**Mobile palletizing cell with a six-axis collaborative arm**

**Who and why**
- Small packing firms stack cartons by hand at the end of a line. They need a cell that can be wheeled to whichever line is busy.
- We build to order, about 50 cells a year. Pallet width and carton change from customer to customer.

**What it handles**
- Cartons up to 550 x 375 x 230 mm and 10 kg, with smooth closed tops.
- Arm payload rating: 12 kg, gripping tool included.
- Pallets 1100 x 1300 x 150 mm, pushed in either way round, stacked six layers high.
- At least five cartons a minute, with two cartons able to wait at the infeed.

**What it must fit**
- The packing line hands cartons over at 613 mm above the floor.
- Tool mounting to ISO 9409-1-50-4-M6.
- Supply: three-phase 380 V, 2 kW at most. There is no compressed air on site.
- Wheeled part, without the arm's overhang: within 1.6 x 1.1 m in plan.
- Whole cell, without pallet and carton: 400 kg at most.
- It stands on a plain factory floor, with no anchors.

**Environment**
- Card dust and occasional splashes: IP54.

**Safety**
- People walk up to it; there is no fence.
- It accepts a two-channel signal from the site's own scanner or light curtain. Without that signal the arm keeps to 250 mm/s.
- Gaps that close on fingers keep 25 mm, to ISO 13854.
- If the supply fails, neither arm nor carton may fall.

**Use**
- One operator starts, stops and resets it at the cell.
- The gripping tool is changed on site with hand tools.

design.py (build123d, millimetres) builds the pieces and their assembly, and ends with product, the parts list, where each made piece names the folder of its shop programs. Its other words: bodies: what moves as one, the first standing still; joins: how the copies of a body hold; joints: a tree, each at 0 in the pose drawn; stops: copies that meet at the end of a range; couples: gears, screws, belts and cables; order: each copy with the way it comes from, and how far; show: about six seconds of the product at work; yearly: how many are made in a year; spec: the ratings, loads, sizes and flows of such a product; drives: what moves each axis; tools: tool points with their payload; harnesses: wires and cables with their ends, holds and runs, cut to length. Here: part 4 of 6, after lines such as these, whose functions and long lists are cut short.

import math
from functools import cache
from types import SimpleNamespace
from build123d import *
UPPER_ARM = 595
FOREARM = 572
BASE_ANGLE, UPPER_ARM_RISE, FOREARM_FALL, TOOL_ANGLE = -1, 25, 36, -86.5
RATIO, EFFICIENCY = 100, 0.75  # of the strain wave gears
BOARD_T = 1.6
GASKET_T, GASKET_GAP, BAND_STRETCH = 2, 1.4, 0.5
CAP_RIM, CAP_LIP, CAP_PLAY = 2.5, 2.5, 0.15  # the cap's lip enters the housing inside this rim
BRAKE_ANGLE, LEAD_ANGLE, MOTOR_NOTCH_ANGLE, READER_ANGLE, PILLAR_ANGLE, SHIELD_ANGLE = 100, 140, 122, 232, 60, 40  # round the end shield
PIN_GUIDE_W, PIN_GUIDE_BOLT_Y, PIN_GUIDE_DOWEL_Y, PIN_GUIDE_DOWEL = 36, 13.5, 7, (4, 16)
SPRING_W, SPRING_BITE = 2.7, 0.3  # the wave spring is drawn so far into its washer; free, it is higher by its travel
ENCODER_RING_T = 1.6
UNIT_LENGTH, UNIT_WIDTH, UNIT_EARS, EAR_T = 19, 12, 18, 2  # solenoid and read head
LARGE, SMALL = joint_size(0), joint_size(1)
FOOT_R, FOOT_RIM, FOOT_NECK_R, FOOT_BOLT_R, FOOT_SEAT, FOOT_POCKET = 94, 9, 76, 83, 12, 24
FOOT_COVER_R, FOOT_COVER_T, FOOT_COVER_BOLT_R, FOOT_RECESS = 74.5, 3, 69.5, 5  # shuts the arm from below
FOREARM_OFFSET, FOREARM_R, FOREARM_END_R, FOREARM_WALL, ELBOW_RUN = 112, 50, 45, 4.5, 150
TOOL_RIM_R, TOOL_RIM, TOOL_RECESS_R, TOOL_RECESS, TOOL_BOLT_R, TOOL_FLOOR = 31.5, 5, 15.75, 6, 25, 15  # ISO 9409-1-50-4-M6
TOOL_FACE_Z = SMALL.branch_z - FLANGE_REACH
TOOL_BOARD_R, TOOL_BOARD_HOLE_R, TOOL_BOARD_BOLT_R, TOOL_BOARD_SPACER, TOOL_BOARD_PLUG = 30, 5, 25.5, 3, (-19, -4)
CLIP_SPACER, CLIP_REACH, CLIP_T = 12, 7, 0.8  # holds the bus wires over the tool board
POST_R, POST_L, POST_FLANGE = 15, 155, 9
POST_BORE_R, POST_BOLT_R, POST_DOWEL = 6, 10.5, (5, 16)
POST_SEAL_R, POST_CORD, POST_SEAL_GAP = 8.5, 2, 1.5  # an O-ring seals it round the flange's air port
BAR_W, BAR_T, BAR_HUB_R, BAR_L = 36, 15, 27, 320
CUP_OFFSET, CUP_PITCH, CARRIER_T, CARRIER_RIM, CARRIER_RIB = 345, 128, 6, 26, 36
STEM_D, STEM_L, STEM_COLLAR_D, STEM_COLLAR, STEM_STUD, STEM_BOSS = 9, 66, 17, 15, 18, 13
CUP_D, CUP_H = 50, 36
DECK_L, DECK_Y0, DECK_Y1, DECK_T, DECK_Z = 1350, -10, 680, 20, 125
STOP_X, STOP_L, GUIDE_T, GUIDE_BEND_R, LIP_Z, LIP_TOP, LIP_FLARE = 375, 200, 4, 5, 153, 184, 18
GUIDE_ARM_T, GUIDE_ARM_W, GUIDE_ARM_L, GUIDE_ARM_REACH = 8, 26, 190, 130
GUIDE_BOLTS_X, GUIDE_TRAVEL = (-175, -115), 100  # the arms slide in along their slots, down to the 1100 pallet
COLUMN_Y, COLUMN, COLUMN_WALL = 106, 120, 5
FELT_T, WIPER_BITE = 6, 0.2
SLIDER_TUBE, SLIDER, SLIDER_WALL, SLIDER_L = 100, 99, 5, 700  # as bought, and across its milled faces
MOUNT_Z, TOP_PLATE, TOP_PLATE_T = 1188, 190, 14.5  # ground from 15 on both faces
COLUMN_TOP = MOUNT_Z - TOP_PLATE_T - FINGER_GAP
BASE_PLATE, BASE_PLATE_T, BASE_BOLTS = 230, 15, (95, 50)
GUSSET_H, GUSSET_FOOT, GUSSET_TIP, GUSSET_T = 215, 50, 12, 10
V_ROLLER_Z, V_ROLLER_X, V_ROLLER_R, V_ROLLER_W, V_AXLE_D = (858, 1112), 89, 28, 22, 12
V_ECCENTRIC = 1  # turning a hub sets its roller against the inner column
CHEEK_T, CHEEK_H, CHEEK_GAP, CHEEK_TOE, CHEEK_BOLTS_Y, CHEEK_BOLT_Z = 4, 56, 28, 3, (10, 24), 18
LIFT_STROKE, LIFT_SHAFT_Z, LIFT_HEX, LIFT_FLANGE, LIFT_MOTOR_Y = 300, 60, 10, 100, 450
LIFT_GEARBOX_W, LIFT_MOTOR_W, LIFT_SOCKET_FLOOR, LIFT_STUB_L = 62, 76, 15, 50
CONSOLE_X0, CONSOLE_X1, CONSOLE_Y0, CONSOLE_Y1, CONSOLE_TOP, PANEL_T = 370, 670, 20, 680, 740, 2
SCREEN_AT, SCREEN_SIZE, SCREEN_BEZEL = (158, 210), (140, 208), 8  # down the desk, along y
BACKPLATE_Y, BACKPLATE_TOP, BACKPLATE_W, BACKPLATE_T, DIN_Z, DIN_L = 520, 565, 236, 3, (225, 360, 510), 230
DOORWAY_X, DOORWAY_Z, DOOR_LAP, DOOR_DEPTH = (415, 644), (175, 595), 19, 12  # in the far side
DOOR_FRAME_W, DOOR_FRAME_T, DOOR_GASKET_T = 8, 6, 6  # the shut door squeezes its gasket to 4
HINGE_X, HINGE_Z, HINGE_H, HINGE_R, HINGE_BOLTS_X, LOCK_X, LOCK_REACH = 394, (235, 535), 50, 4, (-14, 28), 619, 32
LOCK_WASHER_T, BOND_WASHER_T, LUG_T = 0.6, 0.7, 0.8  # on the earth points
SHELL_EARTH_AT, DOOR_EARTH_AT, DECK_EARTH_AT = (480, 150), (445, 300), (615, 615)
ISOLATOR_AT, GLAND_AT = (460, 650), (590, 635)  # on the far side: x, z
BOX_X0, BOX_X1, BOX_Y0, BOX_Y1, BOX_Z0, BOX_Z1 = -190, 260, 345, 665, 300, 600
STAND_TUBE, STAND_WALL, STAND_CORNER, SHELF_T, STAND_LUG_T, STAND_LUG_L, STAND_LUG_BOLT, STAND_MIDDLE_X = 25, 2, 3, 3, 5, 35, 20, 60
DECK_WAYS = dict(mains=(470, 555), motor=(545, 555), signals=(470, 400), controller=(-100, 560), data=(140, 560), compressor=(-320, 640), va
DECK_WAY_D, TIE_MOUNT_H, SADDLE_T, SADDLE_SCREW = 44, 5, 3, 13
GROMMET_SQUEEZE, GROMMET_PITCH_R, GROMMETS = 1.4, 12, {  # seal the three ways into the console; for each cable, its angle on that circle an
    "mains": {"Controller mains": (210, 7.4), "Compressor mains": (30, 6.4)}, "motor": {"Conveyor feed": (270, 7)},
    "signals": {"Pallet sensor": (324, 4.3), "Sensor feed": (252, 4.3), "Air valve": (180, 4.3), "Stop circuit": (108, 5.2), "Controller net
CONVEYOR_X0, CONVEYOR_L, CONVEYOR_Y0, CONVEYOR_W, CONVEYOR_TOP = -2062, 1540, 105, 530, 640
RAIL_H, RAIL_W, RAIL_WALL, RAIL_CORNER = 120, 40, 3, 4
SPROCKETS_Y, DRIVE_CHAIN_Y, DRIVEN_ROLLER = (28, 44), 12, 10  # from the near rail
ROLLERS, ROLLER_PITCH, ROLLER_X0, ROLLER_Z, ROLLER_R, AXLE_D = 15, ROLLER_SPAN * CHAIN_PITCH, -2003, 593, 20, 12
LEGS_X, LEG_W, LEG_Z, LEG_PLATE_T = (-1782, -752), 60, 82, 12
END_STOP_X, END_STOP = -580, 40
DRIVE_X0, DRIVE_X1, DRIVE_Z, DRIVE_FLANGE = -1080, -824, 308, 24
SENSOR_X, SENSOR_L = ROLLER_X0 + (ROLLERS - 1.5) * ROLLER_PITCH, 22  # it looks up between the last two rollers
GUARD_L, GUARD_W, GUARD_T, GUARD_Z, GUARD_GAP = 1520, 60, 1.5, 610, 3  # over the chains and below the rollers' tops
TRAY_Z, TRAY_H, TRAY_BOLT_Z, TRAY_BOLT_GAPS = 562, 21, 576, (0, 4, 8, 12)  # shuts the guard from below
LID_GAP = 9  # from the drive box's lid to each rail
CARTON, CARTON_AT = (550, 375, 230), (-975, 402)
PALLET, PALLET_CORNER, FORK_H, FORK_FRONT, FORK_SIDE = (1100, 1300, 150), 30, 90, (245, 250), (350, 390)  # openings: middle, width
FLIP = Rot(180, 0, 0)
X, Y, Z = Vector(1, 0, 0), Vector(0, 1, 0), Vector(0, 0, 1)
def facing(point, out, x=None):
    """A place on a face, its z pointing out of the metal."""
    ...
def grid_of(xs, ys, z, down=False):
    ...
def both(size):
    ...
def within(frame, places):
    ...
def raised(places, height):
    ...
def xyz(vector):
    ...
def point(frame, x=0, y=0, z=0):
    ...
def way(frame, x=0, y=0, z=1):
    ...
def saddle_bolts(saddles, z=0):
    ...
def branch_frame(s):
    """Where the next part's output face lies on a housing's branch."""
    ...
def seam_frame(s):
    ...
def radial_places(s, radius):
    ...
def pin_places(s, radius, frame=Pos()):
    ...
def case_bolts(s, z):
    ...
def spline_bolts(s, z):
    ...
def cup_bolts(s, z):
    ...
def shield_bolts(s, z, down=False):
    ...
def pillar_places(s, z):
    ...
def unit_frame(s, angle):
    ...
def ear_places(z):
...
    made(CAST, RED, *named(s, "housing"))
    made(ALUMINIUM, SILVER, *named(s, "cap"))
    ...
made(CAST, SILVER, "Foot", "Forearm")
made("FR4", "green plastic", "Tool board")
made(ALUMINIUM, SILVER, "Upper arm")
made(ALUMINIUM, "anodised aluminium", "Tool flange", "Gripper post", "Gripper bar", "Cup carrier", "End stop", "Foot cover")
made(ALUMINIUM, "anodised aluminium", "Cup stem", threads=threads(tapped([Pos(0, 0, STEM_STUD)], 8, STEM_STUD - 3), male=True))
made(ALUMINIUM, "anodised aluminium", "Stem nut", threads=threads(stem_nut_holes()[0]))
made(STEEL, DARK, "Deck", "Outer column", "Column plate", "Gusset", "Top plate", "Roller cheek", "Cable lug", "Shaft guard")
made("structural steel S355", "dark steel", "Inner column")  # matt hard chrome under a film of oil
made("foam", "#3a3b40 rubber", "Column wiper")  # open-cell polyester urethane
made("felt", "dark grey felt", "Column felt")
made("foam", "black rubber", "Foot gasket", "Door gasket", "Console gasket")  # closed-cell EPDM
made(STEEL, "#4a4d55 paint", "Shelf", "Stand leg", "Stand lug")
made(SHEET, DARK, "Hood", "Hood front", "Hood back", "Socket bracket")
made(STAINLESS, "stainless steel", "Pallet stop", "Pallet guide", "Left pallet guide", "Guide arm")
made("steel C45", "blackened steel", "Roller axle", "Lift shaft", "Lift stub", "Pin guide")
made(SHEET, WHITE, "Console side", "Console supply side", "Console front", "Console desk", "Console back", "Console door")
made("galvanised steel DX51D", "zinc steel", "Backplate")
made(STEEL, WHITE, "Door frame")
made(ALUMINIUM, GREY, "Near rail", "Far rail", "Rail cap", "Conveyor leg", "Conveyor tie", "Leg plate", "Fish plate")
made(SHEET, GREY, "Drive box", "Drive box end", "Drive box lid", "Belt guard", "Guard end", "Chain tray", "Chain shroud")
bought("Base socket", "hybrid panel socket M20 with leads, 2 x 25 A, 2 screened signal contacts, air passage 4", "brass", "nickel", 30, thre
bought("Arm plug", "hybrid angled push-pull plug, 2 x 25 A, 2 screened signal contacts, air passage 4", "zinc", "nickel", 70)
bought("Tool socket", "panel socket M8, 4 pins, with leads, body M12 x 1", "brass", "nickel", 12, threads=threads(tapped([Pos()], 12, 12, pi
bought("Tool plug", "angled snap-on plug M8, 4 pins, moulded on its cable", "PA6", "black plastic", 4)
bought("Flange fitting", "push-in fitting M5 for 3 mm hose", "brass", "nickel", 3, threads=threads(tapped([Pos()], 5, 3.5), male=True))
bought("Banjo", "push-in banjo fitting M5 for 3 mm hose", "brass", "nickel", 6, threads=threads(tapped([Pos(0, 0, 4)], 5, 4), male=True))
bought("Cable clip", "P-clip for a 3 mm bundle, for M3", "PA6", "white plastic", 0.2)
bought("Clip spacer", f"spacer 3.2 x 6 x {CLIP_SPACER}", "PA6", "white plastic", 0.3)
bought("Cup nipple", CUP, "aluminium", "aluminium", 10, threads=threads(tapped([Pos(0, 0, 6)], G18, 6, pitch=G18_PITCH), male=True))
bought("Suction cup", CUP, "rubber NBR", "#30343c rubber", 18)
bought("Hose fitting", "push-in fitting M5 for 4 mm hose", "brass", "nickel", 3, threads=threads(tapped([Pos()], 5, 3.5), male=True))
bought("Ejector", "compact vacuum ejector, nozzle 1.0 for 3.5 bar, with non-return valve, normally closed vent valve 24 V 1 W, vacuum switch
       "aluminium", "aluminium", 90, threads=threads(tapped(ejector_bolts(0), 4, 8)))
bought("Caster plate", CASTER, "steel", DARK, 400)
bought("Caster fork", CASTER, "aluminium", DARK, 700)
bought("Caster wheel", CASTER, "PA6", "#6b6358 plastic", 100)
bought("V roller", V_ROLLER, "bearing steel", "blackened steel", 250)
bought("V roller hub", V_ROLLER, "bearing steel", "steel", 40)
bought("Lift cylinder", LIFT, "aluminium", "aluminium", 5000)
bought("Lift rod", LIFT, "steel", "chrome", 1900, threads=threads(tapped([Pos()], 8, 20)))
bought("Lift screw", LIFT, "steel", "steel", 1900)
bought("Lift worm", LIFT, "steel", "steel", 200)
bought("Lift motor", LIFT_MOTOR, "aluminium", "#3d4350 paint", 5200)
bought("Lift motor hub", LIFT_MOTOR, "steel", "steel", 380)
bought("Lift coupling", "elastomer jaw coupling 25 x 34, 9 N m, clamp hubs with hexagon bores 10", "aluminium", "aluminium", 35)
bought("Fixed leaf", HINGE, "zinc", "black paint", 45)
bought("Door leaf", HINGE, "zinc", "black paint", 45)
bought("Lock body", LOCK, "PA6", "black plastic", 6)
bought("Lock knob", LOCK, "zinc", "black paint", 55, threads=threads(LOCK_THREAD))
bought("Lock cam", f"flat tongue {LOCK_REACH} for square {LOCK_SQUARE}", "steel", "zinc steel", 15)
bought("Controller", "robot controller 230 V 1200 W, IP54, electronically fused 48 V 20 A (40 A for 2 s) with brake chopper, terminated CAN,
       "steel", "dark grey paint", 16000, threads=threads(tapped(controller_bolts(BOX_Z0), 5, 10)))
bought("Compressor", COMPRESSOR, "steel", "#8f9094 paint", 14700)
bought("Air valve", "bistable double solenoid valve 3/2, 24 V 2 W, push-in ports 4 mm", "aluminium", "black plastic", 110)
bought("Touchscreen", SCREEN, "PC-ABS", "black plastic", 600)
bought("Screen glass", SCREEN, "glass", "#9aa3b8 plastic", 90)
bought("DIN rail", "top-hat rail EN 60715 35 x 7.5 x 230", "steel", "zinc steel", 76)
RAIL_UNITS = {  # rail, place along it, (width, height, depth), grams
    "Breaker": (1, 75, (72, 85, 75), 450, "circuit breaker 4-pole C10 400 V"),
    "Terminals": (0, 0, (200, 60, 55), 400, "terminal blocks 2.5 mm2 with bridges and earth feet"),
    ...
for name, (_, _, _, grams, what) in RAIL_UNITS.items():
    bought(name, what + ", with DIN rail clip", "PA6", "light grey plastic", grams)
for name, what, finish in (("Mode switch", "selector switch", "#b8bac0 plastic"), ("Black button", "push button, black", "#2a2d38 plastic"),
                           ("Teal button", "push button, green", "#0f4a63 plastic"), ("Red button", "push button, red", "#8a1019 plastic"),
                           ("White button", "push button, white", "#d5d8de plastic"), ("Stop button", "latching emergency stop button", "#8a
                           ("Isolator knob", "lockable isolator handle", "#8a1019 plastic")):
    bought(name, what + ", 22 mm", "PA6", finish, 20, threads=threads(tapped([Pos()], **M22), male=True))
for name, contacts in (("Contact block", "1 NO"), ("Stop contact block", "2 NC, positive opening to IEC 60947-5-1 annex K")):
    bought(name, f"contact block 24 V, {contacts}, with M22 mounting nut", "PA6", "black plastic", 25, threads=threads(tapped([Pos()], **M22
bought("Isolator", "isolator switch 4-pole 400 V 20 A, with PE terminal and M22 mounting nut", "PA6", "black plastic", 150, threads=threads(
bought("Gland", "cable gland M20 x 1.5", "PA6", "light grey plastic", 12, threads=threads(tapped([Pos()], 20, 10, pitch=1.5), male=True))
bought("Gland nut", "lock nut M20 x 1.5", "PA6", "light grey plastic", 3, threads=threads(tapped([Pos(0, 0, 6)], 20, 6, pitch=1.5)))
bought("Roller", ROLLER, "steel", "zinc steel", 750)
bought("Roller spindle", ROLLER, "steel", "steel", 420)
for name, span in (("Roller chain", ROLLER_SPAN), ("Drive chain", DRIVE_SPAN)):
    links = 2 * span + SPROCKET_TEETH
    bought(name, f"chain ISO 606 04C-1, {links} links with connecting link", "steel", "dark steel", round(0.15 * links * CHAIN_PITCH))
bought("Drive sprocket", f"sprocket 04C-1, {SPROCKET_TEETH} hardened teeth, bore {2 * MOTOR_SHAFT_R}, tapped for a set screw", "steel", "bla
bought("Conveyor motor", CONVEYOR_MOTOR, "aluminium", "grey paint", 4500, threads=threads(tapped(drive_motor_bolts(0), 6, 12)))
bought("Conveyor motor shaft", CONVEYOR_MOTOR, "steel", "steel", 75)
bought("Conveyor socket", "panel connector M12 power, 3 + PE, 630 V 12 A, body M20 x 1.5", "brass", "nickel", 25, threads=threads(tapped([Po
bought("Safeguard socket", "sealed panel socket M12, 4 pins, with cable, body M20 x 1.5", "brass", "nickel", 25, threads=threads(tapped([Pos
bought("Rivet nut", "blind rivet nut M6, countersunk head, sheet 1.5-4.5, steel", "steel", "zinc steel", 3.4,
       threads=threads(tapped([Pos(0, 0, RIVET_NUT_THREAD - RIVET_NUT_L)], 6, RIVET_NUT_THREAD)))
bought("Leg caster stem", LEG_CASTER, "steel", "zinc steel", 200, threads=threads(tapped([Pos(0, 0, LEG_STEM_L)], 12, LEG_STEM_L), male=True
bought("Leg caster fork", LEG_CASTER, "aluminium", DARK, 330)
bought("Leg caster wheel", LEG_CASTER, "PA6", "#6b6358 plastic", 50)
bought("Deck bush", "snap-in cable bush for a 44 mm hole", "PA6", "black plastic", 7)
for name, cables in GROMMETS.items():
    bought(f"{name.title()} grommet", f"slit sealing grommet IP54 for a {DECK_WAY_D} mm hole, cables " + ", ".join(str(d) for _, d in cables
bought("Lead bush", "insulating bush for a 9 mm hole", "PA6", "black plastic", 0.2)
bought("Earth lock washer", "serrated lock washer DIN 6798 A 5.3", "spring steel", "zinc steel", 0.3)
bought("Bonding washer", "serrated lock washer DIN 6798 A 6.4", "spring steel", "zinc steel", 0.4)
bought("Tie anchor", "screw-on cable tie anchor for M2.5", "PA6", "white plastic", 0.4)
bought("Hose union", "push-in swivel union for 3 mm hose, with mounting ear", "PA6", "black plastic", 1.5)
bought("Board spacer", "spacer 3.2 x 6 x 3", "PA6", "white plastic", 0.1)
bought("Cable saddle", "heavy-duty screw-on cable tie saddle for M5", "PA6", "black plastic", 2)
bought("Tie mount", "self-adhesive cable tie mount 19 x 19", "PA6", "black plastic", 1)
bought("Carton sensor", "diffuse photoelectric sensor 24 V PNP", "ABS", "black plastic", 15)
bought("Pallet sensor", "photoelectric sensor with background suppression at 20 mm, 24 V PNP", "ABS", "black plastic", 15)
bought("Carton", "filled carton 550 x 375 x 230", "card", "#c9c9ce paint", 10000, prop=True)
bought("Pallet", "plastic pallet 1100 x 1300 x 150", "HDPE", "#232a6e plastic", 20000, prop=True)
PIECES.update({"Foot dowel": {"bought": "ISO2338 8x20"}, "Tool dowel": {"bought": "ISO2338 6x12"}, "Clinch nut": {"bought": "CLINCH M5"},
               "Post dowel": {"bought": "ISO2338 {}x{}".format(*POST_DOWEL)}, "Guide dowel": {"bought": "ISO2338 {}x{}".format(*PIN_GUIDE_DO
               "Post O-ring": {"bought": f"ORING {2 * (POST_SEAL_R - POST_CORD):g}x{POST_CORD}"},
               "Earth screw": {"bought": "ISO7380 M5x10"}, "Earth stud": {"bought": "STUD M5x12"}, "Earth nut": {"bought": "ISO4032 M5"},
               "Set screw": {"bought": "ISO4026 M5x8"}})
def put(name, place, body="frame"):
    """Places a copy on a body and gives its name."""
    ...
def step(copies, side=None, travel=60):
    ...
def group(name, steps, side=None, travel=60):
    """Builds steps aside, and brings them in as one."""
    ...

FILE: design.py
def screws(standard, m, length, places, body="frame", approach=(), black=False):
    """Places screws, and gives a step for each direction from which they are driven; approach: their further moves outward, if they come from the side.
    All go in with medium thread locker, which also seals the holes that are tapped through."""
    name = f"{dict(ISO4762='Cap', ISO7380='Button', ISO10642='Countersunk')[standard]} screw M{m}x{length}" + " black" * black
    PIECES[name] = {"bought": f"{standard} M{m}x{length}", **({"finish": "blackened steel"} if black else {})}
    sides = {}
    for place in places:
        sides.setdefault(tuple(way(place)), []).append(put(name, place, body))
    if approach:
        return [{"put": copies, "path": [xyz(Vector(side) * (length + 1)), *map(xyz, approach)]} for side, copies in sides.items()]
    return [step(copies, side, length + 2) for side, copies in sides.items()]


def join(kind, first, *others):
    JOINS.extend([other, first, kind] for other in others)


def hinge(name, on, moves, frame, **more):
    JOINTS.append({"name": name, "type": "hinge", "on": on, "moves": moves, "at": point(frame), "axis": way(frame), **more})


def bearing(name, place, inner_body, outer_body):
    return [put(name + " inner", place, inner_body), put(name + " outer", place, outer_body)]


def clinch_nuts(panel, places, body="frame"):
    """places: on the face that the nuts lie on, pointing through the sheet."""
    nuts = [put("Clinch nut", place * FLIP, body) for place in places]
    join("press", panel, *nuts)
    return step(nuts, way(places[0], z=-1))


def earth_stud(panel, place, t, body="frame"):
    """A flush stud on a bare patch, with lock washer and nut; the earth lead's lug lies between the two."""
    stud = put("Earth stud", place * Pos(0, 0, -t), body)
    join("press", panel, stud)
    return [step(stud, way(place, z=-1)), step(put("Earth lock washer", place, body), way(place), 20),
            step(put("Earth nut", place * Pos(0, 0, LOCK_WASHER_T + LUG_T), body), way(place), 20)]


def bonded_screws(length, places):
    """M6 screws on serrated washers, which bite through the coat and carry the earth on."""
    return [step(put("Bonding washer", place), way(place), 10) for place in places] + screws("ISO7380", 6, length, raised(places, BOND_WASHER_T))


FITTED_WITH = {}  # for each piece that carries tie mounts, the steps to which they are added


def build_deck():
    deck, bushes = put("Deck", Pos()), [put("Deck bush", Pos(*at, DECK_Z)) for name, at in DECK_WAYS.items() if name not in GROMMETS]
    grommets = [put(f"{name.title()} grommet", Pos(*DECK_WAYS[name], DECK_Z)) for name in GROMMETS]
    join("snap", deck, *bushes)
    join("press", deck, *grommets)
    FITTED_WITH[deck] = [step(deck), step(bushes + grommets, Z), step(put("Pallet sensor", PALLET_SENSOR), -Z),
                         *screws("ISO4762", 3, 30, within(PALLET_SENSOR, sensor_bolts(SENSOR_L)))]
    ORDER.extend(group("deck", FITTED_WITH[deck]))
    for k, frame in enumerate(CASTER_FRAMES, 1):
        fork = frame * Rot(0, 0, 45 if frame.position.X > 0 else 20)
        ORDER.append(step([put("Caster plate", frame), put("Caster fork", fork, f"caster {k}"), put("Caster wheel", fork * CASTER_AXLE, f"wheel {k}")], -Z))
        for bolt in caster_bolts(-6):
            ORDER.extend(screws("ISO7380", 8, 16, [frame * bolt], approach=[Vector(bolt.position.X, bolt.position.Y) * 2]))
        hinge(f"caster {k}", "frame", f"caster {k}", frame)
        hinge(f"wheel {k}", f"caster {k}", f"wheel {k}", fork * CASTER_AXLE)
    bolts = guide_bolts(DECK_Z + GUIDE_ARM_T)
    for k, (name, piece, inward) in enumerate((("left guide", "Left pallet guide", X), ("right guide", "Pallet guide", -X))):
        arm, guide = put("Guide arm", GUIDE_ARM_FRAMES[k], name), put(piece, GUIDE_FRAMES[k], name)
        join("weld", arm, guide)  # TIG fillet
        clamp = screws("ISO7380", 8, 16, bolts[2 * k:2 * k + 2])
        inner, outer = clamp[0]["put"]
        ORDER.extend(group(name, [step(arm), step(guide, -Y, 220)], Z, 120) + clamp)
        JOINTS.append({"name": name, "type": "slide", "on": "frame", "moves": name, "at": point(bolts[2 * k + 1], z=-GUIDE_ARM_T / 2), "axis": list(inward),
                       "range": [0, GUIDE_TRAVEL], "holds_by": [outer, arm]})  # set to the pallet's width and 10 more
        STOPS.extend({"joint": name, "at": end, "between": [arm, screw]} for end, screw in ((0, inner), (GUIDE_TRAVEL, outer)))
    for frame in STOP_FRAMES:
        ORDER.extend([step(put("Pallet stop", frame), -Y), *screws("ISO10642", 4, 12, within(frame, stop_bolts(-GUIDE_T)))])


def build_column():
    foot = COLUMN_FRAME * Pos(0, 0, DECK_Z)
    cylinder, rod = put("Lift cylinder", foot), put("Lift rod", COLUMN_FRAME * Pos(0, 0, SLIDER_TOP), "column")
    screw, worm = put("Lift screw", foot, "lift screw"), put("Lift worm", foot * LIFT_INPUT, "lift shaft")
    ORDER.extend([step([cylinder, rod, screw, worm], Z), *screws("ISO4762", 8, 25, within(foot, lift_bolts(10)))])
    plate, outer = put("Column plate", foot), put("Outer column", COLUMN_FRAME)
    ribs = [COLUMN_FRAME * Rot(0, 0, 90 * k) * facing((COLUMN / 2, GUSSET_T / 2, COLUMN_FOOT_Z), -Y, X) for k in range(4)]
    gussets = [put("Gusset", rib) for rib in ribs]
    join("weld", plate, outer, *gussets)  # MIG fillets
    join("weld", outer, *gussets)
    ORDER.extend(group("outer column", [step(plate), step(outer, Z), *[step(g, way(rib, 1, 0, 0)) for g, rib in zip(gussets, ribs)]], Z, 1100))
    ORDER.extend(screws("ISO4762", 12, 35, within(foot, base_bolts(BASE_PLATE_T)), black=True))
    wiper, felt = put("Column wiper", COLUMN_FRAME * Pos(0, 0, COLUMN_TOP)), put("Column felt", COLUMN_FRAME * Pos(0, 0, COLUMN_TOP - FELT_T))
    join("glue", wiper, outer, felt)  # self-adhesive
    ORDER.extend(group("wiper", [step(wiper), step(felt, -Z)], Z))
    inner, top = put("Inner column", COLUMN_FRAME * Pos(0, 0, SLIDER_TOP - SLIDER_L), "column"), put("Top plate", COLUMN_FRAME * Pos(0, 0, SLIDER_TOP), "column")
    lug = put("Cable lug", COLUMN_FRAME * CABLE_LUG_FRAME, "column")
    join("weld", top, inner, lug)
    FITTED_WITH[top] = FITTED_WITH[lug] = [step(inner), step(top, Z), step(lug, -X)]
    ORDER.extend(group("inner column", FITTED_WITH[top], Z, SLIDER_L + 20) + screws("ISO10642", 8, 30, [COLUMN_FRAME * Pos(0, 0, MOUNT_Z)], "column"))
    for k, corner in enumerate(within(COLUMN_FRAME, CORNER_FRAMES), 1):
        sides, axis = within(corner, CHEEK_SIDES), corner * CHEEK_SIDES[0] * Pos(V_ROLLER_X, V_ECCENTRIC, 0)
        steps = [step(put("Roller axle", axis * Pos(0, -V_ECCENTRIC, 0))), step([put("V roller hub", axis), put("V roller", axis, f"guide roller {k}")], way(axis))]
        for side in sides:
            steps += [step(put("Roller cheek", side), way(side)), *screws("ISO10642", 5, 12, within(side, roller_cheek_holes()[0].places))]
        ORDER.extend(group(f"guide roller {k}", steps, way(corner, 1, 0, 0)))
        ORDER.extend(screws("ISO7380", 5, 10, [side * bolt for side in sides for bolt in cheek_bolts(CHEEK_T)], black=True))
        hinge(f"guide roller {k}", "frame", f"guide roller {k}", axis)
        COUPLES.append({"follows": f"guide roller {k}", "drive": "lift", "between": [f"V roller-{k}", inner], "friction": True})
    motor, hub = put("Lift motor", LIFT_MOTOR_FRAME), put("Lift motor hub", LIFT_MOTOR_FRAME * LIFT_INPUT, "lift shaft")
    line = [put(name, Pos(0, y, DECK_Z) * LIFT_INPUT, "lift shaft") for name, y in (
        ("Lift stub", LIFT_STUBS_Y[0]), ("Lift coupling", COUPLINGS_Y[0]), ("Lift shaft", LIFT_SHAFT_Y[0]), ("Lift coupling", COUPLINGS_Y[1]))]
    line.append(put("Lift stub", Pos(0, LIFT_STUBS_Y[1] + LIFT_STUB_L, DECK_Z) * LIFT_INPUT * FLIP, "lift shaft"))
    for k in (1, 3):
        join("clamp", line[k], line[k - 1], line[k + 1])
    ORDER.extend(group("drive line", [step(line[0]), *[step(copy, Y, 20) for copy in line[1:]]], Y))
    ORDER.append(step(put("Shaft guard", Pos(0, SHAFT_GUARD_Y[0], DECK_Z) * LIFT_INPUT), Y, 310))
    ORDER.extend([step([motor, hub], Y), *screws("ISO4762", 8, 25, within(LIFT_MOTOR_FRAME, lift_motor_bolts(8)))])
    JOINTS.append({"name": "lift", "type": "slide", "on": "frame", "moves": "column", "at": point(COLUMN_FRAME, z=COLUMN_TOP), "axis": list(Z), "range": [0, LIFT_STROKE]})
    STOPS.extend({"joint": "lift", "at": end, "between": [rod, cylinder]} for end in (0, LIFT_STROKE))
    hinge("lift screw", "frame", "lift screw", foot)
    hinge("lift shaft", "frame", "lift shaft", foot * LIFT_INPUT)
    COUPLES.append({"follows": "lift screw", "drive": "lift", "ratio": 90, "between": [screw, rod], "unit": True})
    COUPLES.append({"follows": "lift shaft", "drive": "lift screw", "ratio": 4, "between": [worm, screw], "unit": True})
    DRIVES.append({"joint": "lift", "by": [motor, hub], "rated": 2000, "peak": 3000, "speed": 20, "brake": True})


def build_controller_and_air():
    shelf, hood = put("Shelf", BOX_FRAME), put("Hood", BOX_MID)
    stand = [step(shelf)]
    for y in both(STAND_Y):
        legs = [put("Stand leg", BOX_MID * Pos(x, y, DECK_Z)) for x in (*both(STAND_X - STAND_TUBE / 2), STAND_MIDDLE_X - BOX_MID.position.X)]
        join("weld", shelf, *legs)
        stand.append(step(legs, -Z))
        for leg, x in zip(legs, both(STAND_X)):
            lug = put("Stand lug", BOX_MID * Pos(x, y, DECK_Z) * Rot(0, 0, 180 * (x < 0)))
            join("weld", leg, lug)
            stand.append(step(lug, -Z))
    cover = [step(hood)]
    for name, frame in (("Hood front", BOX_FRAME), ("Hood back", BOX_FRAME * Rot(0, 0, 180))):
        side = put(name, frame)
        join("weld", hood, side)
        FITTED_WITH[side] = [step(side), clinch_nuts(side, within(frame, hood_bolts(BOX_Z0 + PANEL_T)[:2]))]
        cover += group(name.lower(), FITTED_WITH[side], way(frame, -1, 0, 0))
    FITTED_WITH["Hood front-1"].append(clinch_nuts("Hood front-1", saddle_bolts(HOOD_SADDLES, -PANEL_T)))
    stand += [step(put("Controller", BOX_FRAME), Z), *screws("ISO7380", 5, 10, within(BOX_FRAME, controller_bolts(BOX_Z0 - SHELF_T))),
              *group("hood", cover, Z, 300), *screws("ISO7380", 5, 10, within(BOX_FRAME, hood_bolts(BOX_Z0 - SHELF_T)))]
    ORDER.extend(group("controller box", stand, Z, 200) + screws("ISO7380", 8, 16, within(BOX_MID, stand_bolts(DECK_Z + STAND_LUG_T))))
    ORDER.append(step(put("Compressor", TANK_FRAME), Z))
    ORDER.extend(screws("ISO7380", 8, 16, within(TANK_FRAME, tank_bolts(3))))
    ORDER.extend([step(put("Air valve", VALVE_FRAME), Z), *screws("ISO4762", 4, 35, within(VALVE_FRAME, valve_bolts(28)))])


BUTTONS = ["Mode switch", "Black button", "Teal button", "Teal button", "Stop button", "Red button", "White button", "Teal button"]
CONTACTS = ["Stop contact block" if name == "Stop button" else "Contact block" for name in BUTTONS]
ISOLATOR_FRAME, GLAND_FRAME = (facing((x, CONSOLE_Y1, z), Y, X) for x, z in (ISOLATOR_AT, GLAND_AT))
SHELL_EARTH = facing((SHELL_EARTH_AT[0], CONSOLE_Y1 - PANEL_T, SHELL_EARTH_AT[1]), -Y)


def build_console():
    ORDER.extend([step(put("Earth lock washer", DECK_EARTH), Z), step(put("Earth screw", DECK_EARTH * Pos(0, 0, LOCK_WASHER_T + LUG_T)), Z)])
    sill, carrier = put("Console gasket", CONSOLE_FRAME), put("Backplate", BACKPLATE_FRAME)
    join("glue", "Deck-1", sill)  # self-adhesive
    ORDER.append(step(sill, Z))
    FITTED_WITH[carrier] = [step(carrier), clinch_nuts(carrier, within(BACKPLATE_FRAME, backplate_nuts(-BACKPLATE_T))),
                            *earth_stud(carrier, BACKPLATE_FRAME * BACKPLATE_EARTH, BACKPLATE_T)]
    plate = group("bare backplate", FITTED_WITH[carrier])
    for rail in within(BACKPLATE_FRAME, DIN_FRAMES):
        plate += [step(put("DIN rail", rail), Y), *screws("ISO7380", 5, 10, within(rail, din_bolts(1)))]
    for name, (rail, along, *_) in RAIL_UNITS.items():
        unit = put(name, BACKPLATE_FRAME * DIN_FRAMES[rail] * Pos(along, 0, 0))
        join("snap", f"DIN rail-{rail + 1}", unit)
        plate.append(step(unit, Y))
    ORDER.extend(group("backplate", plate, Z) + screws("ISO7380", 8, 16, within(BACKPLATE_FRAME, backplate_bolts(DECK_Z + BACKPLATE_T))))
    near, far = put("Console side", facing((0, CONSOLE_Y0 + PANEL_T, 0), -Y, X)), put("Console supply side", FAR_SIDE)
    front, desk, back = (put(f"Console {name}", CONSOLE_FRAME) for name in ("front", "desk", "back"))
    for side in (near, far):
        join("weld", side, front, desk, back)  # corner seams, ground flush
    join("weld", desk, front, back)
    shell = [step(near)]
    for panel, x in ((front, FRONT_BOLT_X), (back, BACK_BOLT_X)):
        shell += group(panel[:-2].lower(), [step(panel), clinch_nuts(panel, within(CONSOLE_FRAME, floor_bolts(x, CONSOLE_Z + PANEL_T)))], Y)
    shell.append(step(desk, Z))
    screen = CONSOLE_FRAME * on_desk(*SCREEN_AT)
    frame = put("Door frame", Pos())
    join("weld", far, frame)  # sealed all round
    shell += group("console supply side", [step(far), step(frame, Y), clinch_nuts(far, hinge_bolts(0, -HINGE_R - DOOR_DEPTH - PANEL_T)), *earth_stud(far, SHELL_EARTH, PANEL_T)], Y)
    FITTED_WITH[desk] = FITTED_WITH[back] = shell
    shell = group("console shell", shell) + [step([put("Touchscreen", screen), put("Screen glass", screen)], way(screen))]
    join("snap", desk, "Touchscreen-1")
    join("glue", "Touchscreen-1", "Screen glass-1")
    fittings = [(name, block, place, PANEL_T) for name, block, place in zip(BUTTONS, CONTACTS, within(CONSOLE_FRAME, button_places()))]
    for outside, inside, place, behind in [("Isolator knob", "Isolator", ISOLATOR_FRAME, PANEL_T), *fittings, ("Gland", "Gland nut", GLAND_FRAME, PANEL_T + 6)]:
        shell += [step(put(outside, place), way(place), 20), step(put(inside, place * Pos(0, 0, -behind)), way(place, z=-1), 15)]
    ORDER.extend(group("console", shell, Z, 480))  # the deck stands on trestles until here
    ORDER.extend(screws("ISO4762", 5, 30, within(CONSOLE_FRAME, floor_bolts(FRONT_BOLT_X, DECK_UNDER) + floor_bolts(BACK_BOLT_X, DECK_UNDER))))


def build_safeguard():
    socket = SOCKET_BRACKET_FRAME * GUARD_SOCKET
    ORDER.extend([step(put("Socket bracket", SOCKET_BRACKET_FRAME), Z), *screws("ISO7380", 5, 10, within(SOCKET_BRACKET_FRAME, socket_bracket_bolts(PANEL_T))),
                  step(put("Safeguard socket", socket), Y), step(put("Gland nut", socket * Pos(0, 0, -PANEL_T - 6)), -Y, 20)])


def build_door():
    door, lock, knob = put("Console door", DOOR_PLACE, "door"), put("Lock body", LOCK_FRAME, "door"), put("Lock knob", LOCK_FRAME, "door lock")
    hinges = [[put("Fixed leaf", frame), put("Door leaf", frame, "door")] for frame in HINGE_FRAMES]
    gasket = put("Door gasket", Pos(0, DOOR_DEPTH - PANEL_T - DOOR_GASKET_T, 0), "door")
    join("snap", door, lock)
    join("glue", door, gasket)  # self-adhesive
    steps = [step(door), clinch_nuts(door, hinge_bolts(1, -HINGE_R - PANEL_T), "door"), *earth_stud(door, DOOR_EARTH, PANEL_T, "door"), step(gasket, -Y),
             *[step(leaves, Y) for leaves in hinges], *screws("ISO10642", 5, 10, hinge_bolts(1), "door"), step([lock, knob], Y),
             step(put("Lock cam", LOCK_FRAME, "door lock"), -Y), *screws("ISO7380", 5, 10, [LOCK_FRAME * Pos(0, 0, -LOCK_L - LOCK_CAM_T) * FLIP], "door lock")]
    ORDER.extend([{"group": "door", "steps": steps}, {"put": ["@door"], "path": [xyz(X * (DOORWAY_X[1] - LOCK_X - LOCK_REACH - 1)), xyz(Y * 60)]},
                  *screws("ISO10642", 5, 25, hinge_bolts(0))])
    hinge("door", "frame", "door", HINGE_FRAMES[0], range=[0, 180], after={"door lock": 90})
    hinge("door lock", "door", "door lock", LOCK_FRAME, range=[0, 90], holds_by=[lock, knob])
    STOPS.extend([{"joint": "door", "at": 0, "between": [gasket, "Door frame-1"]}, {"joint": "door", "at": 180, "between": hinges[0]}])


def next_wrist(frame, angle):
    """The wrist housing whose branch sits on this joint's output."""
    return frame * Rot(0, 0, angle) * branch_frame(SMALL).inverse()


MOUNT = COLUMN_FRAME * Pos(0, 0, MOUNT_Z)
ELBOW_ANGLE = UPPER_ARM_RISE + FOREARM_FALL
J1 = MOUNT * FOOT_FRAME * Rot(0, 0, 90 + BASE_ANGLE)
J2 = J1 * branch_frame(LARGE) * Rot(0, 0, 90 + UPPER_ARM_RISE)
J3 = J2 * Pos(UPPER_ARM, 0, 0) * Rot(0, 0, 180)
FOREARM_FRAME = J3 * Rot(0, 0, 180 - ELBOW_ANGLE)
J4 = FOREARM_FRAME * Pos(FOREARM, 0, -FOREARM_OFFSET - SMALL.branch_z) * Rot(0, 0, 180)
J5 = next_wrist(J4, FOREARM_FALL)
J6 = next_wrist(J5, 90)
TOOL_FRAME = J6 * Rot(0, 0, TOOL_ANGLE)
GRIPPER = TOOL_FRAME * Pos(0, 0, TOOL_FACE_Z)
CARRIER_FRAME = GRIPPER * Pos(CUP_OFFSET, 0, -POST_L)
AXES = {  # size, housing's place, output's place, housing's body, output's body, the controller's limits, its reading as drawn
    "J1": (LARGE, J1, MOUNT * FOOT_FRAME, "shoulder", "column", (-270, 270), BASE_ANGLE),
    "J2": (LARGE, J2, J1 * branch_frame(LARGE), "upper arm", "shoulder", (-85, 265), UPPER_ARM_RISE),
    "J3": (LARGE, J3, FOREARM_FRAME, "upper arm", "forearm", (-175, 175), -ELBOW_ANGLE),
    "J4": (SMALL, J4, J5 * branch_frame(SMALL), "forearm", "wrist 1", (-85, 265), 90 + FOREARM_FALL),
    "J5": (SMALL, J5, J6 * branch_frame(SMALL), "wrist 1", "wrist 2", (-270, 270), 90),
    "J6": (SMALL, J6, TOOL_FRAME, "wrist 2", "tool", (-270, 270), 0),
}


def drive_pins(s, frame, body, spigot):
    """Presses a spigot's pins in, to just under the band."""
    places = pin_places(s, s.land_r - 1 - s.drive_pin[1], frame)
    pins = [put(f"{s.tag} drive pin", place, body) for place in places]
    join("press", spigot, *pins)  # m6 in H7
    return [step(pin, way(place), 20) for pin, place in zip(pins, places)]


def guided_pin(s, frame, body, shield, solenoid):
    """The pin is put through its guide, and both are set down on the end shield's dowels."""
    dowels = [put("Guide dowel", place, body) for place in within(frame, pin_guide_places(s, PIN_GUIDE_DOWEL_Y, -PIN_GUIDE_DOWEL[1] / 2))]
    join("press", shield, *dowels)  # m6 in H7
    guide = put("Pin guide", frame, body)
    return [step(dowels, way(frame)), *group(guide.lower(), [step(guide), step(solenoid, way(frame, 1, 0, 0), 20)], way(frame)),
            *screws("ISO4762", 4, 20, within(frame, pin_guide_holes(s)[0].places), body)]

def build_joint(axis):
    """One joint module without its cap; gives the steps that build it."""
    s, at, out, fixed, turning, limits, reading = AXES[axis]
    rotor, clutch, rear, front = f"{axis} rotor", f"{axis} brake wheel", way(at), way(at, z=-1)

    def part(name, body, z=0, turn=0):
        return put(f"{s.tag} {name}", (out if body == turning else at) * Pos(0, 0, z) * Rot(0, 0, turn), body)

    case, stator, shield, spline = (part(name, fixed) for name in ("motor case", "stator", "end shield", "circular spline"))
    bush = put("Lead bush", at * Rot(0, 0, LEAD_ANGLE) * Pos(s.lead_r, 0, s.deck_z), fixed)
    shaft, magnets, cam = (part(name, rotor) for name in ("motor shaft", "rotor", "wave generator"))
    balls = [bearing(f"{s.tag} rotor bearing", at * Pos(0, 0, z), rotor, fixed) for z in (s.ball_z, s.rear_ball_z)]
    join("glue", case, stator)
    join("glue", shield, bush, balls[1][1])
    clip = part("circlip", rotor, s.spline_z)
    join("glue", shaft, magnets)
    join("snap", shaft, clip)
    join("press", shaft, cam, balls[0][0], balls[1][0])
    # both bearings and the cam are pressed onto the loose shaft, while its other end stands on the anvil
    armature = [step(shaft), step(magnets, rear), step(balls[1], rear), step(balls[0], front), step(part("front shield", fixed), front), step(cam, front), step(clip, front)]
    # the circular spline is meshed with the round, free flexspline, and the wave generator goes in last
    drive = [step(part("gear case", fixed), rear, 160), step(spline, rear, 160), *group(rotor, armature, rear, 160),
             *screws("ISO4762", s.m, s.spline_screw, within(at, spline_bolts(s, spline_head_z(s))), fixed),
             *group(f"{axis} stator", [step(case), step(stator, rear)], rear, 90), step(shield, rear), step(bush, rear),
             *screws("ISO4762", s.shield_m, s.tie_screw, within(at, shield_bolts(s, s.deck_z)), fixed)]

    flange, tube, cup = (part(name, turning) for name in ("output flange", "wire tube", "flexspline"))
    cover, seal = part("seal cover", fixed), part("lip seal", fixed, seal_z(s))
    cross = bearing(f"{s.tag} output bearing", at * Pos(0, 0, s.cross_z), turning, fixed)
    join("glue", flange, tube)
    join("press", flange, cross[0])
    join("press", cover, seal)
    output = [step(flange), step(tube, rear), *group(f"{axis} seal", [step(cover), step(seal, rear)], rear, 160), step(cross, rear, 160),
              step(part("clamp ring", turning), rear, 160), *screws("ISO10642", s.clamp_m, s.clamp_screw, within(out, clamp_ring_holes(s)[0].places), turning),
              step(cup, rear, 160), *screws("ISO4762", s.cup_m, s.cup_screw, within(out, cup_bolts(s, s.cup_z + s.boss)), turning)]

    steady = bearing(f"{s.tag} tube bearing", at * Pos(0, 0, s.star_z), turning, rotor)
    spring, wheel, keeper = part("wave spring", rotor, s.washer_z + SPRING_BITE), part("brake wheel", clutch, s.star_z, BRAKE_ANGLE), part("circlip", rotor, s.rear_clip_z)
    under, over = (part("friction washer", rotor, z) for z in (s.washer_z, s.star_z + s.star_t))
    liner = part("tube liner", turning, s.cross_z)
    fast, slow = (part(f"{name} encoder ring", body, s.ring_top_z - ENCODER_RING_T) for name, body in (("motor", rotor), ("output", turning)))
    join("snap", shaft, keeper)
    join("glue", shaft, steady[1], fast)
    join("glue", tube, slow, liner)
    guide, reader, anchor, bracket = within(at, [unit_frame(s, BRAKE_ANGLE), unit_frame(s, READER_ANGLE), anchor_places(s)[0], bracket_frame(s)])
    brake = guide * Pos(s.guide_l, 0, 0)
    solenoid, pin = put(f"{s.brake} solenoid", brake, fixed), put(f"{s.brake} pin", brake, f"{axis} brake pin")
    feet = within(brake, ear_places(EAR_T)) + within(reader, ear_places(EAR_T)) + raised([anchor], EAR_T) + within(bracket, bracket_bolts(s, EAR_T))
    steps = [step(part("housing", fixed)), *group(f"{axis} cartridge", output + drive, front, 160),
             *screws("ISO4762", s.m, s.case_screw, within(at, case_bolts(s, s.cover_step_z)), fixed), *drive_pins(s, out, turning, flange),
             *[step(copy, rear) for copy in (steady, spring, under, wheel, over, keeper, fast, slow)], step(liner, rear, 160),
             *(guided_pin(s, guide, fixed, shield, [solenoid, pin]) if s.guide_l else [step([solenoid, pin], rear)]),
             *[step(put(name, place, fixed), rear) for name, place in ((f"{s.tag} read head", reader), ("Tie anchor", anchor), (f"{s.tag} wire bracket", bracket))],
             *screws("ISO4762", 2.5, 8, feet, fixed),
             step([put(f"{s.tag} board pillar", at * p, fixed) for p in pillar_places(s, s.deck_z)], rear), step(part("drive board", fixed, s.board_z), rear),
             step([put(f"{s.tag} cap pillar", at * p, fixed) for p in pillar_places(s, s.board_z + BOARD_T)], rear)]

    carried = axis in ("J1", "J2")  # these two housings turn on their own outputs
    hinge(axis, *((turning, fixed) if carried else (fixed, turning)), at, range=[limit - reading for limit in limits])
    hinge(rotor, fixed, rotor, at * Pos(0, 0, s.stack_z))
    hinge(clutch, rotor, clutch, at * Pos(0, 0, s.star_z), holds_by=[under, wheel])  # it slips if the pin falls in while the motor turns
    JOINTS.append({"name": f"{axis} brake", "type": "slide", "on": fixed, "moves": f"{axis} brake pin", "at": point(brake, z=s.pin_height), "axis": way(brake, -1, 0, 0),
                   "range": [0, s.pin_stroke], "holds_by": [solenoid, pin]})
    STOPS.extend({"joint": f"{axis} brake", "at": end, "between": [pin, solenoid]} for end in (0, s.pin_stroke))
    COUPLES.append({"follows": rotor, "drive": axis, "ratio": RATIO if carried else -RATIO, "between": [cam, cup], "unit": True})
    DRIVES.append({"joint": axis, "by": [stator, magnets], "rated": s.rated, "peak": s.peak, "speed": s.speed, "brake": True})
    return steps


def build_arm():
    """The arm is wired, closed and tested on the bench, and hoisted onto the column as a unit."""
    steps, bands = [], []

    def connect(s, frame, body, socket, arrival, spigot_first=False):
        """A spigot in its socket: O-ring, the part that arrives, the ring of screws, and later the band."""
        seal = put(f"{s.tag} O-ring", frame * Pos(0, 0, s.floor_z + s.cord / 2), body)
        steps.extend([step(seal, way(frame, z=-1 if spigot_first else 1), 20), *arrival])
        steps.extend(screws("ISO10642", s.m, s.radial_screw, within(frame, radial_places(s, s.land_r)), body))
        bands.append(put(f"{s.tag} band", frame, body))
        join("press", socket, bands[-1])  # stretched on

    inlet, sole = MOUNT * FOOT_SOCKET * Pos(0, 0, -2), MOUNT * Pos(0, 0, FOOT_COVER_Z)
    cover, gasket = put("Foot cover", sole, "column"), put("Foot gasket", sole * Pos(0, 0, FOOT_COVER_T), "column")
    join("glue", cover, gasket)  # self-adhesive
    FITTED_WITH[cover] = [step(cover), step(gasket, Z, 20)]
    steps.extend([step(put("Foot", MOUNT, "column")), *group("foot cover", FITTED_WITH[cover], -Z), *screws("ISO10642", 3, 10, within(sole, foot_cover_bolts(0)), "column"),
                  step(put("Base socket", inlet, "column"), way(inlet))])
    for axis, seat in (("J1", "Foot-1"), ("J2", "Large housing-1")):
        out, body = AXES[axis][2], AXES[axis][4]
        connect(LARGE, out, body, seat, group(axis, build_joint(axis), way(out)))
    root, tip = J2 * branch_frame(LARGE), J3 * branch_frame(LARGE)
    link = put("Upper arm", root, "upper arm")
    pinned = [step(link), *drive_pins(LARGE, root, "upper arm", link), *drive_pins(LARGE, tip, "upper arm", link)]
    connect(LARGE, root, "upper arm", "Large housing-2", group("upper arm", pinned, way(root)))
    connect(LARGE, tip, "upper arm", "Large housing-3", group("J3", build_joint("J3"), way(root)), True)
    connect(LARGE, FOREARM_FRAME, "forearm", "Forearm-1", [step(put("Forearm", FOREARM_FRAME, "forearm"), way(J3, z=-1))], True)
    steps.extend(drive_pins(SMALL, J4 * branch_frame(SMALL), "forearm", "Forearm-1"))
    for k, axis in enumerate(("J4", "J5", "J6"), 1):
        frame, body = AXES[axis][1] * branch_frame(SMALL), AXES[axis][3]
        connect(SMALL, frame, body, f"Small housing-{k}", group(axis, build_joint(axis), way(frame, z=-1)), True)
    socket, floor = TOOL_FRAME * TOOL_SOCKET * Pos(0, 0, -3), TOOL_FRAME * Pos(0, 0, TOOL_FACE_Z + TOOL_FLOOR)
    clipped, bare = within(floor, tool_board_bolts(TOOL_BOARD_SPACER + BOARD_T))
    flange = [step(put("Tool flange", TOOL_FRAME, "tool")), step(put("Tool socket", socket, "tool"), way(socket), 20), step(put("Flange fitting", floor, "tool"), Z),
              step([put("Board spacer", floor * bolt, "tool") for bolt in tool_board_bolts(0)], Z), step(put("Tool board", floor * Pos(0, 0, TOOL_BOARD_SPACER), "tool"), Z),
              *screws("ISO4762", 3, 10, [bare], "tool"), step(put("Clip spacer", clipped, "tool"), Z), step(put("Cable clip", clipped * Pos(0, 0, CLIP_SPACER), "tool"), Z),
              *screws("ISO4762", 3, 25, raised([clipped], CLIP_SPACER + 2 * CLIP_T), "tool")]
    connect(SMALL, TOOL_FRAME, "tool", "Tool flange-1", group("tool flange", flange, -Z), True)
    for axis, (s, at, _, body, *_) in AXES.items():
        union = at * anchor_places(s)[1]  # both hoses are drawn out under the open cap and plugged in, before it is screwed down
        steps.extend([step(put("Hose union", union, body), way(at)), *screws("ISO4762", 2.5, 8, raised([union], EAR_T), body)])
        gasket, cap = put(f"{s.tag} cap gasket", at * seam_frame(s) * Pos(0, 0, GASKET_GAP - GASKET_T), body), put(f"{s.tag} cap", at, body)
        join("glue", cap, gasket)  # self-adhesive
        square = Vector(way(at * seam_frame(s)))
        steps.extend([{"group": f"{axis} cap", "steps": [step(cap), step(gasket, -square, 20)]},
                      {"put": [f"@{axis} cap"], "path": [xyz(square * (CAP_LIP + 1)), xyz(Vector(way(at)) * 40)]},
                      *screws("ISO10642", 3, 10, within(at, pillar_places(s, s.top_z)), body)])
    steps.extend({"put": [band], "in_place": "opened"} for band in bands)
    dowels = [put("Foot dowel", MOUNT * p, "column") for p in foot_dowels(-10)]  # shut in between two blind holes
    ORDER.extend([step(dowels, Z), *group("arm", steps, Z)])
    for bolt in within(MOUNT, foot_bolts(FOOT_SEAT)):
        ORDER.extend(screws("ISO4762", 8, 25, [bolt], "column", approach=[Vector(way(bolt, 1, 0, 0)) * 300]))
    ORDER.append(step(put("Arm plug", inlet, "column"), way(inlet)))
    join("press", "Base socket-1", "Arm plug-1")  # a push-pull latch holds it


def build_gripper():
    """The hand is piped and wired on the bench; it goes on by four screws and its plug, and the O-ring makes the air joint."""
    hand = [step(put("Cup carrier", CARRIER_FRAME, "tool")), step(put("Gripper bar", GRIPPER * Pos(0, 0, -POST_L - BAR_T), "tool"), -Z),
            *screws("ISO10642", 6, 20, within(CARRIER_FRAME, carrier_bolts(CARRIER_T)), "tool"), step(put("Ejector", CARRIER_FRAME, "tool"), -Z),
            *screws("ISO10642", 4, 12, within(CARRIER_FRAME, ejector_bolts(CARRIER_T)), "tool")]
    for stem in within(CARRIER_FRAME, stem_places(0)):
        port, mouth = stem * STEM_PORT * Pos(0, 0, -1.2), stem * Pos(0, 0, -STEM_L)
        hand += [step(put("Cup stem", stem, "tool"), -Z), step(put("Stem nut", stem * Pos(0, 0, CARRIER_T), "tool"), Z), step(put("Hose fitting", port, "tool"), way(port), 8),
                 step([put("Cup nipple", mouth, "tool"), put("Suction cup", mouth, "tool")], -Z)]
    post, dowel = put("Gripper post", GRIPPER, "tool"), put("Tool dowel", GRIPPER * Pos(TOOL_BOLT_R, 0, -6), "tool")
    pins = [put("Post dowel", GRIPPER * place, "tool") for place in post_dowels(-POST_L - POST_DOWEL[1] / 2).places]
    socket = PLACES["Tool socket"][0]
    plug = put("Tool plug", socket, "tool")
    join("press", post, *pins)
    join("press", "Tool flange-1", dowel)  # m6 in H7, and shut in between two blind holes
    join("press", "Tool socket-1", plug)  # it snaps on
    gripper = [step(post), step(pins, -Z), *group("hand", hand, -Z), *screws("ISO4762", 4, 25, within(GRIPPER, post_bolts(-POST_L - BAR_T)), "tool"),
               step(put("Banjo", GRIPPER * Pos(0, 0, -POST_L), "tool"), -Z), step(put("Post O-ring", GRIPPER * Pos(0, 0, TOOL_RECESS - POST_SEAL_GAP / 2), "tool"), Z)]
    ORDER.extend([step(dowel, -Z), *group("gripper", gripper, -Z)])
    for bolt in within(GRIPPER, tool_bolts(-POST_FLANGE)):
        ORDER.extend(screws("ISO7380", 6, 16, [bolt], "tool", approach=[Vector(way(bolt, 1, 0, 0)) * 60]))
    ORDER.append(step(plug, way(socket), 20))


def build_conveyor():
    at, rails = CONVEYOR_FRAME, []
    for name, side in (("Near rail", -1), ("Far rail", 1)):
        rail = put(name, at)
        caps = [put("Rail cap", at * facing((x, side * RAIL_Y, RAIL_Z + RAIL_H / 2), X, Y)) for x in (CONVEYOR_X0, CONVEYOR_X0 + CONVEYOR_L - PANEL_T)]
        join("weld", rail, *caps)
        rails.append([step(rail), step(caps[0], -X), step(caps[1], X)])
        for place in within(at, rail_nuts(side)):
            nut = put("Rivet nut", place)
            join("crimp", rail, nut)
            rails[-1].append(step(nut, way(place), 15))
    steps = group("near rail", rails[0])
    axles = [at * facing((x, -BETWEEN_RAILS / 2, ROLLER_Z), Y, X) for x in ROLLERS_X]
    for k, axle in enumerate(axles, 1):
        steps.append(step([put("Roller spindle", axle), put("Roller", axle, f"roller {k}")], Y))
        hinge(f"roller {k}", "frame", f"roller {k}", axle)
    steps += group("far rail", rails[1], Y)
    for k, x in enumerate(LEGS_X, 1):
        tie = put("Conveyor tie", at * facing((x, -BETWEEN_RAILS / 2, LEG_Z + RAIL_W / 2), Y, X))
        trestle, bolts = [step(tie)], []
        for side in both(1):
            floor, lap = at * Pos(x, side * RAIL_Y, 0), at * facing((x, side * BETWEEN_RAILS / 2, RAIL_Z), Y * -side, X * side)
            leg, plate, fish = put("Conveyor leg", floor * Pos(0, 0, LEG_Z + LEG_PLATE_T)), put("Leg plate", floor * Pos(0, 0, LEG_Z)), put("Fish plate", lap)
            join("weld", leg, tie, plate, fish)
            trestle += [step(leg, Y * side), step(plate, -Z), step(fish, Y * -side)]
            bolts += within(lap, FISH_BOLTS)
            FITTED_WITH[leg] = trestle
        for n, foot in enumerate(within(at, grid_of([x], both(RAIL_Y), LEG_Z)), 2 * k - 1):
            fork = foot * Rot(0, 0, 20)
            trestle.append(step([put("Leg caster stem", foot), put("Leg caster fork", fork, f"leg caster {n}"),
                                 put("Leg caster wheel", fork * LEG_CASTER_AXLE, f"leg wheel {n}")], -Z))
            hinge(f"leg caster {n}", "frame", f"leg caster {n}", foot)
            hinge(f"leg wheel {n}", f"leg caster {n}", f"leg wheel {n}", fork * LEG_CASTER_AXLE)
        steps += group(f"trestle {k}", trestle, -Z) + bonded_screws(20, bolts)
    box, ends = put("Drive box", at), [put("Drive box end", at * facing((0, y, 0), -Y, X)) for y in (PANEL_T - CONVEYOR_W / 2, CONVEYOR_W / 2)]
    join("weld", box, *ends)
    axis = at * DRIVE_FRAME * DRIVE_SHAFT
    motor, shaft, sprocket = put("Conveyor motor", at * DRIVE_FRAME), put("Conveyor motor shaft", axis, "sprocket"), put("Drive sprocket", axis, "sprocket")
    drive = [step(box), step(ends[0], -Y), step(ends[1], Y), *earth_stud(box, at * DRIVE_EARTH, PANEL_T),
             step(put("Conveyor socket", at * DRIVE_SOCKET), -Z), step(put("Gland nut", at * DRIVE_SOCKET * Pos(0, 0, -PANEL_T - 6)), Z),
             *group("conveyor motor", [step([motor, shaft]), step(sprocket, -Y), step(put("Set screw", axis * SPROCKET_THREAD.places[0], "sprocket"), X, 16)], Z, 220),
             *screws("ISO7380", 6, 12, within(at * DRIVE_FRAME, drive_motor_bolts(-PANEL_T)))]
    steps += group("drive box", drive, -Z) + bonded_screws(16, within(at, drive_box_bolts(both(RAIL_Y), RAIL_Z - PANEL_T)))
    hinge("conveyor", "frame", "sprocket", axis)
    DRIVES.append({"joint": "conveyor", "by": [motor, shaft], "rated": 5, "peak": 9, "speed": 840})
    chains = [put("Drive chain", axis * Rot(0, 0, -90 - DRIVE_LEAN))]
    COUPLES.append({"follows": f"roller {DRIVEN_ROLLER + 1}", "drive": "conveyor", "between": [f"Roller-{DRIVEN_ROLLER + 1}", sprocket], "belt": chains[0]})
    for k in sorted(range(ROLLERS - 1), key=lambda k: abs(k + 0.5 - DRIVEN_ROLLER)):
        driver, follower = (k + 1, k + 2) if k >= DRIVEN_ROLLER else (k + 2, k + 1)
        chains.append(put("Roller chain", axles[k] * Pos(0, 0, SPROCKETS_Y[k % 2])))
        COUPLES.append({"follows": f"roller {follower}", "drive": f"roller {driver}", "between": [f"Roller-{follower}", f"Roller-{driver}"], "belt": chains[-1]})
    steps += [{"put": [chain], "in_place": "wound"} for chain in chains]
    lid, shroud = put("Drive box lid", at), put("Chain shroud", at * facing((0, 0, RAIL_Z + PANEL_T), Y, X))
    join("weld", lid, shroud)
    steps += [{"group": "drive box lid", "steps": [step(lid), step(shroud, Z), clinch_nuts(lid, within(at, lid_bolts(RAIL_Z + PANEL_T)))]},
              {"put": ["@drive box lid"], "path": [xyz(Y * (LID_GAP - 1)), xyz(X * (DRIVE_X0 - DRIVE_X1 - 3 * DRIVE_FLANGE)), xyz(Z * -RAIL_H)]}]
    steps += screws("ISO7380", 5, 10, within(at, lid_bolts(RAIL_Z - PANEL_T)))
    cover = put("Belt guard", at * GUARD_FRAME)
    plates = [put("Guard end", at * GUARD_FRAME * facing((0, y, GUARD_Z + GUARD_T), -Y, X)) for y in (-GUARD_L / 2, GUARD_L / 2 + GUARD_T)]
    join("weld", cover, *plates)
    guard = [step(cover), step(plates[0], X), step(plates[1], -X), step(put("Carton sensor", at * SENSOR_FRAME), Y),
             *screws("ISO4762", 3, 25, within(at * SENSOR_FRAME, sensor_bolts(SENSOR_L)))]
    steps += group("belt guard", guard, Z, 80) + screws("ISO7380", 3, 6, within(at * GUARD_FRAME, guard_bolts(GUARD_T)))
    steps += [{"put": [put("Chain tray", at * GUARD_FRAME)], "path": [xyz(Y * 2 * GUARD_W), xyz(Z * -TRAY_H), xyz(X * -CONVEYOR_L)]},
              *screws("ISO7380", 3, 6, within(at * GUARD_FRAME, tray_bolts(GUARD_W + 2 * GUARD_T)))]
    stop = at * Pos(END_STOP_X, 0, CONVEYOR_TOP)
    steps += [step(put("End stop", stop), Z), *screws("ISO4762", 6, 45, within(stop, raised(end_stop_holes()[0].places, -10)))]
    ORDER.extend(group("conveyor", steps, -X, 200))


build_deck()
build_column()
build_safeguard()
build_controller_and_air()
build_console()
build_arm()
build_gripper()
build_conveyor()
build_door()
ORDER.append(step(put("Pallet", Pos(0, DECK_Y0 - GUIDE_T - PALLET[1] / 2, 0)), -Y, 250))
ORDER.append(step(put("Carton", Pos(*CARTON_AT, ROLLER_Z + ROLLER_R), "carton"), -X, 1400))
CUP_LIPS = CARRIER_FRAME * Pos(0, 0, -STEM_L - CUP_H)
HOVER = round(CUP_LIPS.position.Z - ROLLER_Z - ROLLER_R - CARTON[2]) - 1
CARTON_DROP = ROLLER_Z + ROLLER_R - PALLET[2]
JOINTS.append({"name": "carton", "type": "turn-slide", "on": "frame", "moves": "carton", "at": point(COLUMN_FRAME, z=CONVEYOR_TOP), "axis": list(Z), "loose": True,
               "range": {"slide": [-CARTON_DROP, 500], "turn": [0, 90]},  # it lies loose, and the cups carry it round the column to the pallet
               "after": {"lift": LIFT_STROKE, "carton.slide": LIFT_STROKE / 2, "carton.turn": 90}})


# ================================================================ wiring
# 3 x 380 V, 10 A: gland, isolator, breaker, terminals; on through the contactor to the conveyor, and as 230 V to controller (L1), compressor (L2) and 24 V supply (L3).
# 48 V, 20 A (40 A for 2 s) from the controller, with CAN: arm cable, foot, then from drive board to drive board; a second outlet, 9 A, feeds the lift motor.
# J3's board feeds the wrists and the tool board through a slow 5 A fuse, which passes twice that for the seconds of a move.
# Each drive board runs its motor (socket J3), reads both encoders (J4, 5 V) and lifts its brake (J5, 12 V). By the M8 socket, the tool board reads the vacuum switch and opens the vent valve.
# Through the short joints the bus lies as loose fine wires, only the CAN pair twisted; they are tied on both sides with the joint at the middle of its range.
# 24 V, 2.5 A from the supply: safety relay, PLC and screen. The PLC reads the buttons, the safety relay and both sensors, and switches the contactor and the air valve.
# Without a pallet at the stops it holds the cycle, and after a change of pallet it waits for the start button.
# The safeguard socket feeds a site's scanner or light curtain, and takes its two outputs to the controller. Unless both are on, the arm keeps to 250 mm/s.
# The stop button's two NC contacts open both channels of the safety relay: the contactor drops, the controller halts the arm and then cuts the 48 V, and the brakes fall in.
# The white button resets the relay, if the contactor's mirror contact has closed. The air valve stays as it was last set, so the cups keep the carton without power.
# Backplate, shell, door, deck and drive box each have an earth lead of their own, and no earth passes through a switch.
HARNESSES = []
FREE_LENGTHS = {  # from each end or hold to the next
    "J1 motor": [60], "J1 encoders": [32], "J1 brake": [21], "J2 motor": [60], "J2 encoders": [32], "J2 brake": [21], "J3 motor": [60], "J3 encoders": [32],
    "J3 brake": [21], "J4 motor": [44], "J4 encoders": [20], "J4 brake": [19], "J5 motor": [44], "J5 encoders": [20], "J5 brake": [19], "J6 motor": [44],
    "J6 encoders": [20], "J6 brake": [19], "Bus foot to J1": [70, 280, 24], "Bus J1 to J2": [50, 240, 24], "Bus J2 to J3": [50, 180, 255, 185, 50],
    "Bus J3 to J4": [29, 820, 29], "Bus J4 to J5": [20, 159, 29], "Bus J5 to J6": [20, 159, 29], "Bus J6 to tool": [20, 165, 28], "Tool socket": [18], "Hose foot to J1": [380],
    "Hose J1 to J2": [310], "Hose J2 to J3": [150, 255, 155], "Hose J3 to J4": [895], "Hose J4 to J5": [205], "Hose J5 to J6": [207],
    "Hose J6 to flange": [205], "Hand hose": [59, 121, 121, 41], "Hand": [110, 56, 68, 121, 121, 38], "Cup hose 1": [80], "Cup hose 2": [80], "Cup hose 3": [46],
    "Cup hose 4": [46], "Breaker to terminals": [55], "Supply feed": [52], "Contactor feed": [80, 150], "Contactor to terminals": [70], "Backplate earth": [37],
    "PLC supply": [52], "Safety relay supply": [95], "Contactor control": [120, 80, 85], "Mains": [64, 125], "Feed": [190, 130, 265], "Deck earth": [95],
    "Shell earth": [160], "Door earth": [180, 205], "Screen supply": [320], "Screen network": [315],
    "Buttons": [58, 58, 58, 58, 58, 58, 58, 58, 68, 68, 68, 185, 255], "Controller mains": [70, 155, 315, 310], "Compressor mains": [73, 190, 295, 210, 570],
    "Conveyor feed": [72, 185, 220, 280, 260, 285, 360], "Conveyor motor": [61, 115, 90], "Sensor feed": [255, 395, 205, 335, 310, 315, 225],
    "Carton sensor": [52, 125, 240], "Pallet sensor": [255, 380, 265, 225, 210], "Air valve": [255, 355, 180, 305, 200], "Stop circuit": [250, 350, 175, 445],
    "Controller network": [240, 355, 190, 420], "Safeguard": [160], "Lift motor": [125], "Arm cable": [18, 1375, 340, 355, 395], "Air supply": [450],
}
BUS_COLOURS = {"+48V": "red", "GND": "black", "CANH": "white", "CANL": "blue"}
BUS, HEAVY_BUS = "+48V GND CANH CANL", "+48V +48V +48V CANH GND GND GND CANL"  # up to the elbow, three contacts share each pole
TOOL_LINES, GUARD_LINES = "+24V RELEASE GND VACUUM", "+24V GUARD_1 0V GUARD_2"
ROUND_PLUG_COLOURS = ("brown", "white", "blue", "black")  # pins 1 to 4 of M8 and M12, IEC 61076-2
MAINS = {"L1": "brown", "L2": "black", "L3": "grey", "T1": "brown", "T2": "black", "T3": "grey", "N": "blue", "PE": "green-yellow"}
SIGNAL_COLOURS = ("brown", "blue", "black", "white", "grey", "pink")  # green and yellow are kept for protective earth, EN 60204-1
POWER, CONTROL = "1.5 mm2 600 V", "0.5 mm2 600 V"
PANEL_BUILT, PANEL_MOUNTED, CONSOLE_BUILT, CELL_BUILT = "PLC-1", "@backplate", "@console", "@conveyor"


def end(copy, by, place, **more):
    """A wire end or plug; it leaves along the place's z, and its pins run along x."""
    return {"on": copy, "by": by, "at": point(place), "out": way(place), "row": way(place, 1, 0, 0), **more}


def taped(copy, place):
    return {"by": "tape", "on": copy, "at": point(place), "along": way(place)}


def tied(copy, at, out, along, d, body="frame"):
    """A tie mount stuck to a face, holding a bundle of diameter d."""
    place = facing(at, out, along)
    mount = put("Tie mount", place, body)
    join("glue", copy, mount)
    FITTED_WITH[copy].append(step(mount, way(place)))
    return {"tie": mount, "at": point(place, z=TIE_MOUNT_H + d / 2), "along": way(place, 1, 0, 0)}


def saddled(copy, place, d, body="frame"):
    """A saddle screwed to a face, holding a bundle of diameter d."""
    saddle = put("Cable saddle", place, body)
    FITTED_WITH[copy].extend([step(saddle, way(place)), *screws("ISO7380", 5, 10, saddle_bolts([place], SADDLE_T), body)])
    return {"tie": saddle, "at": point(place, z=TIE_MOUNT_H + d / 2), "along": way(place, 1, 0, 0)}


def earth_lug(stud, place, out):
    return {**end(stud, "ring M5", facing(point(place, z=LOCK_WASHER_T), out)), "row": way(place)}
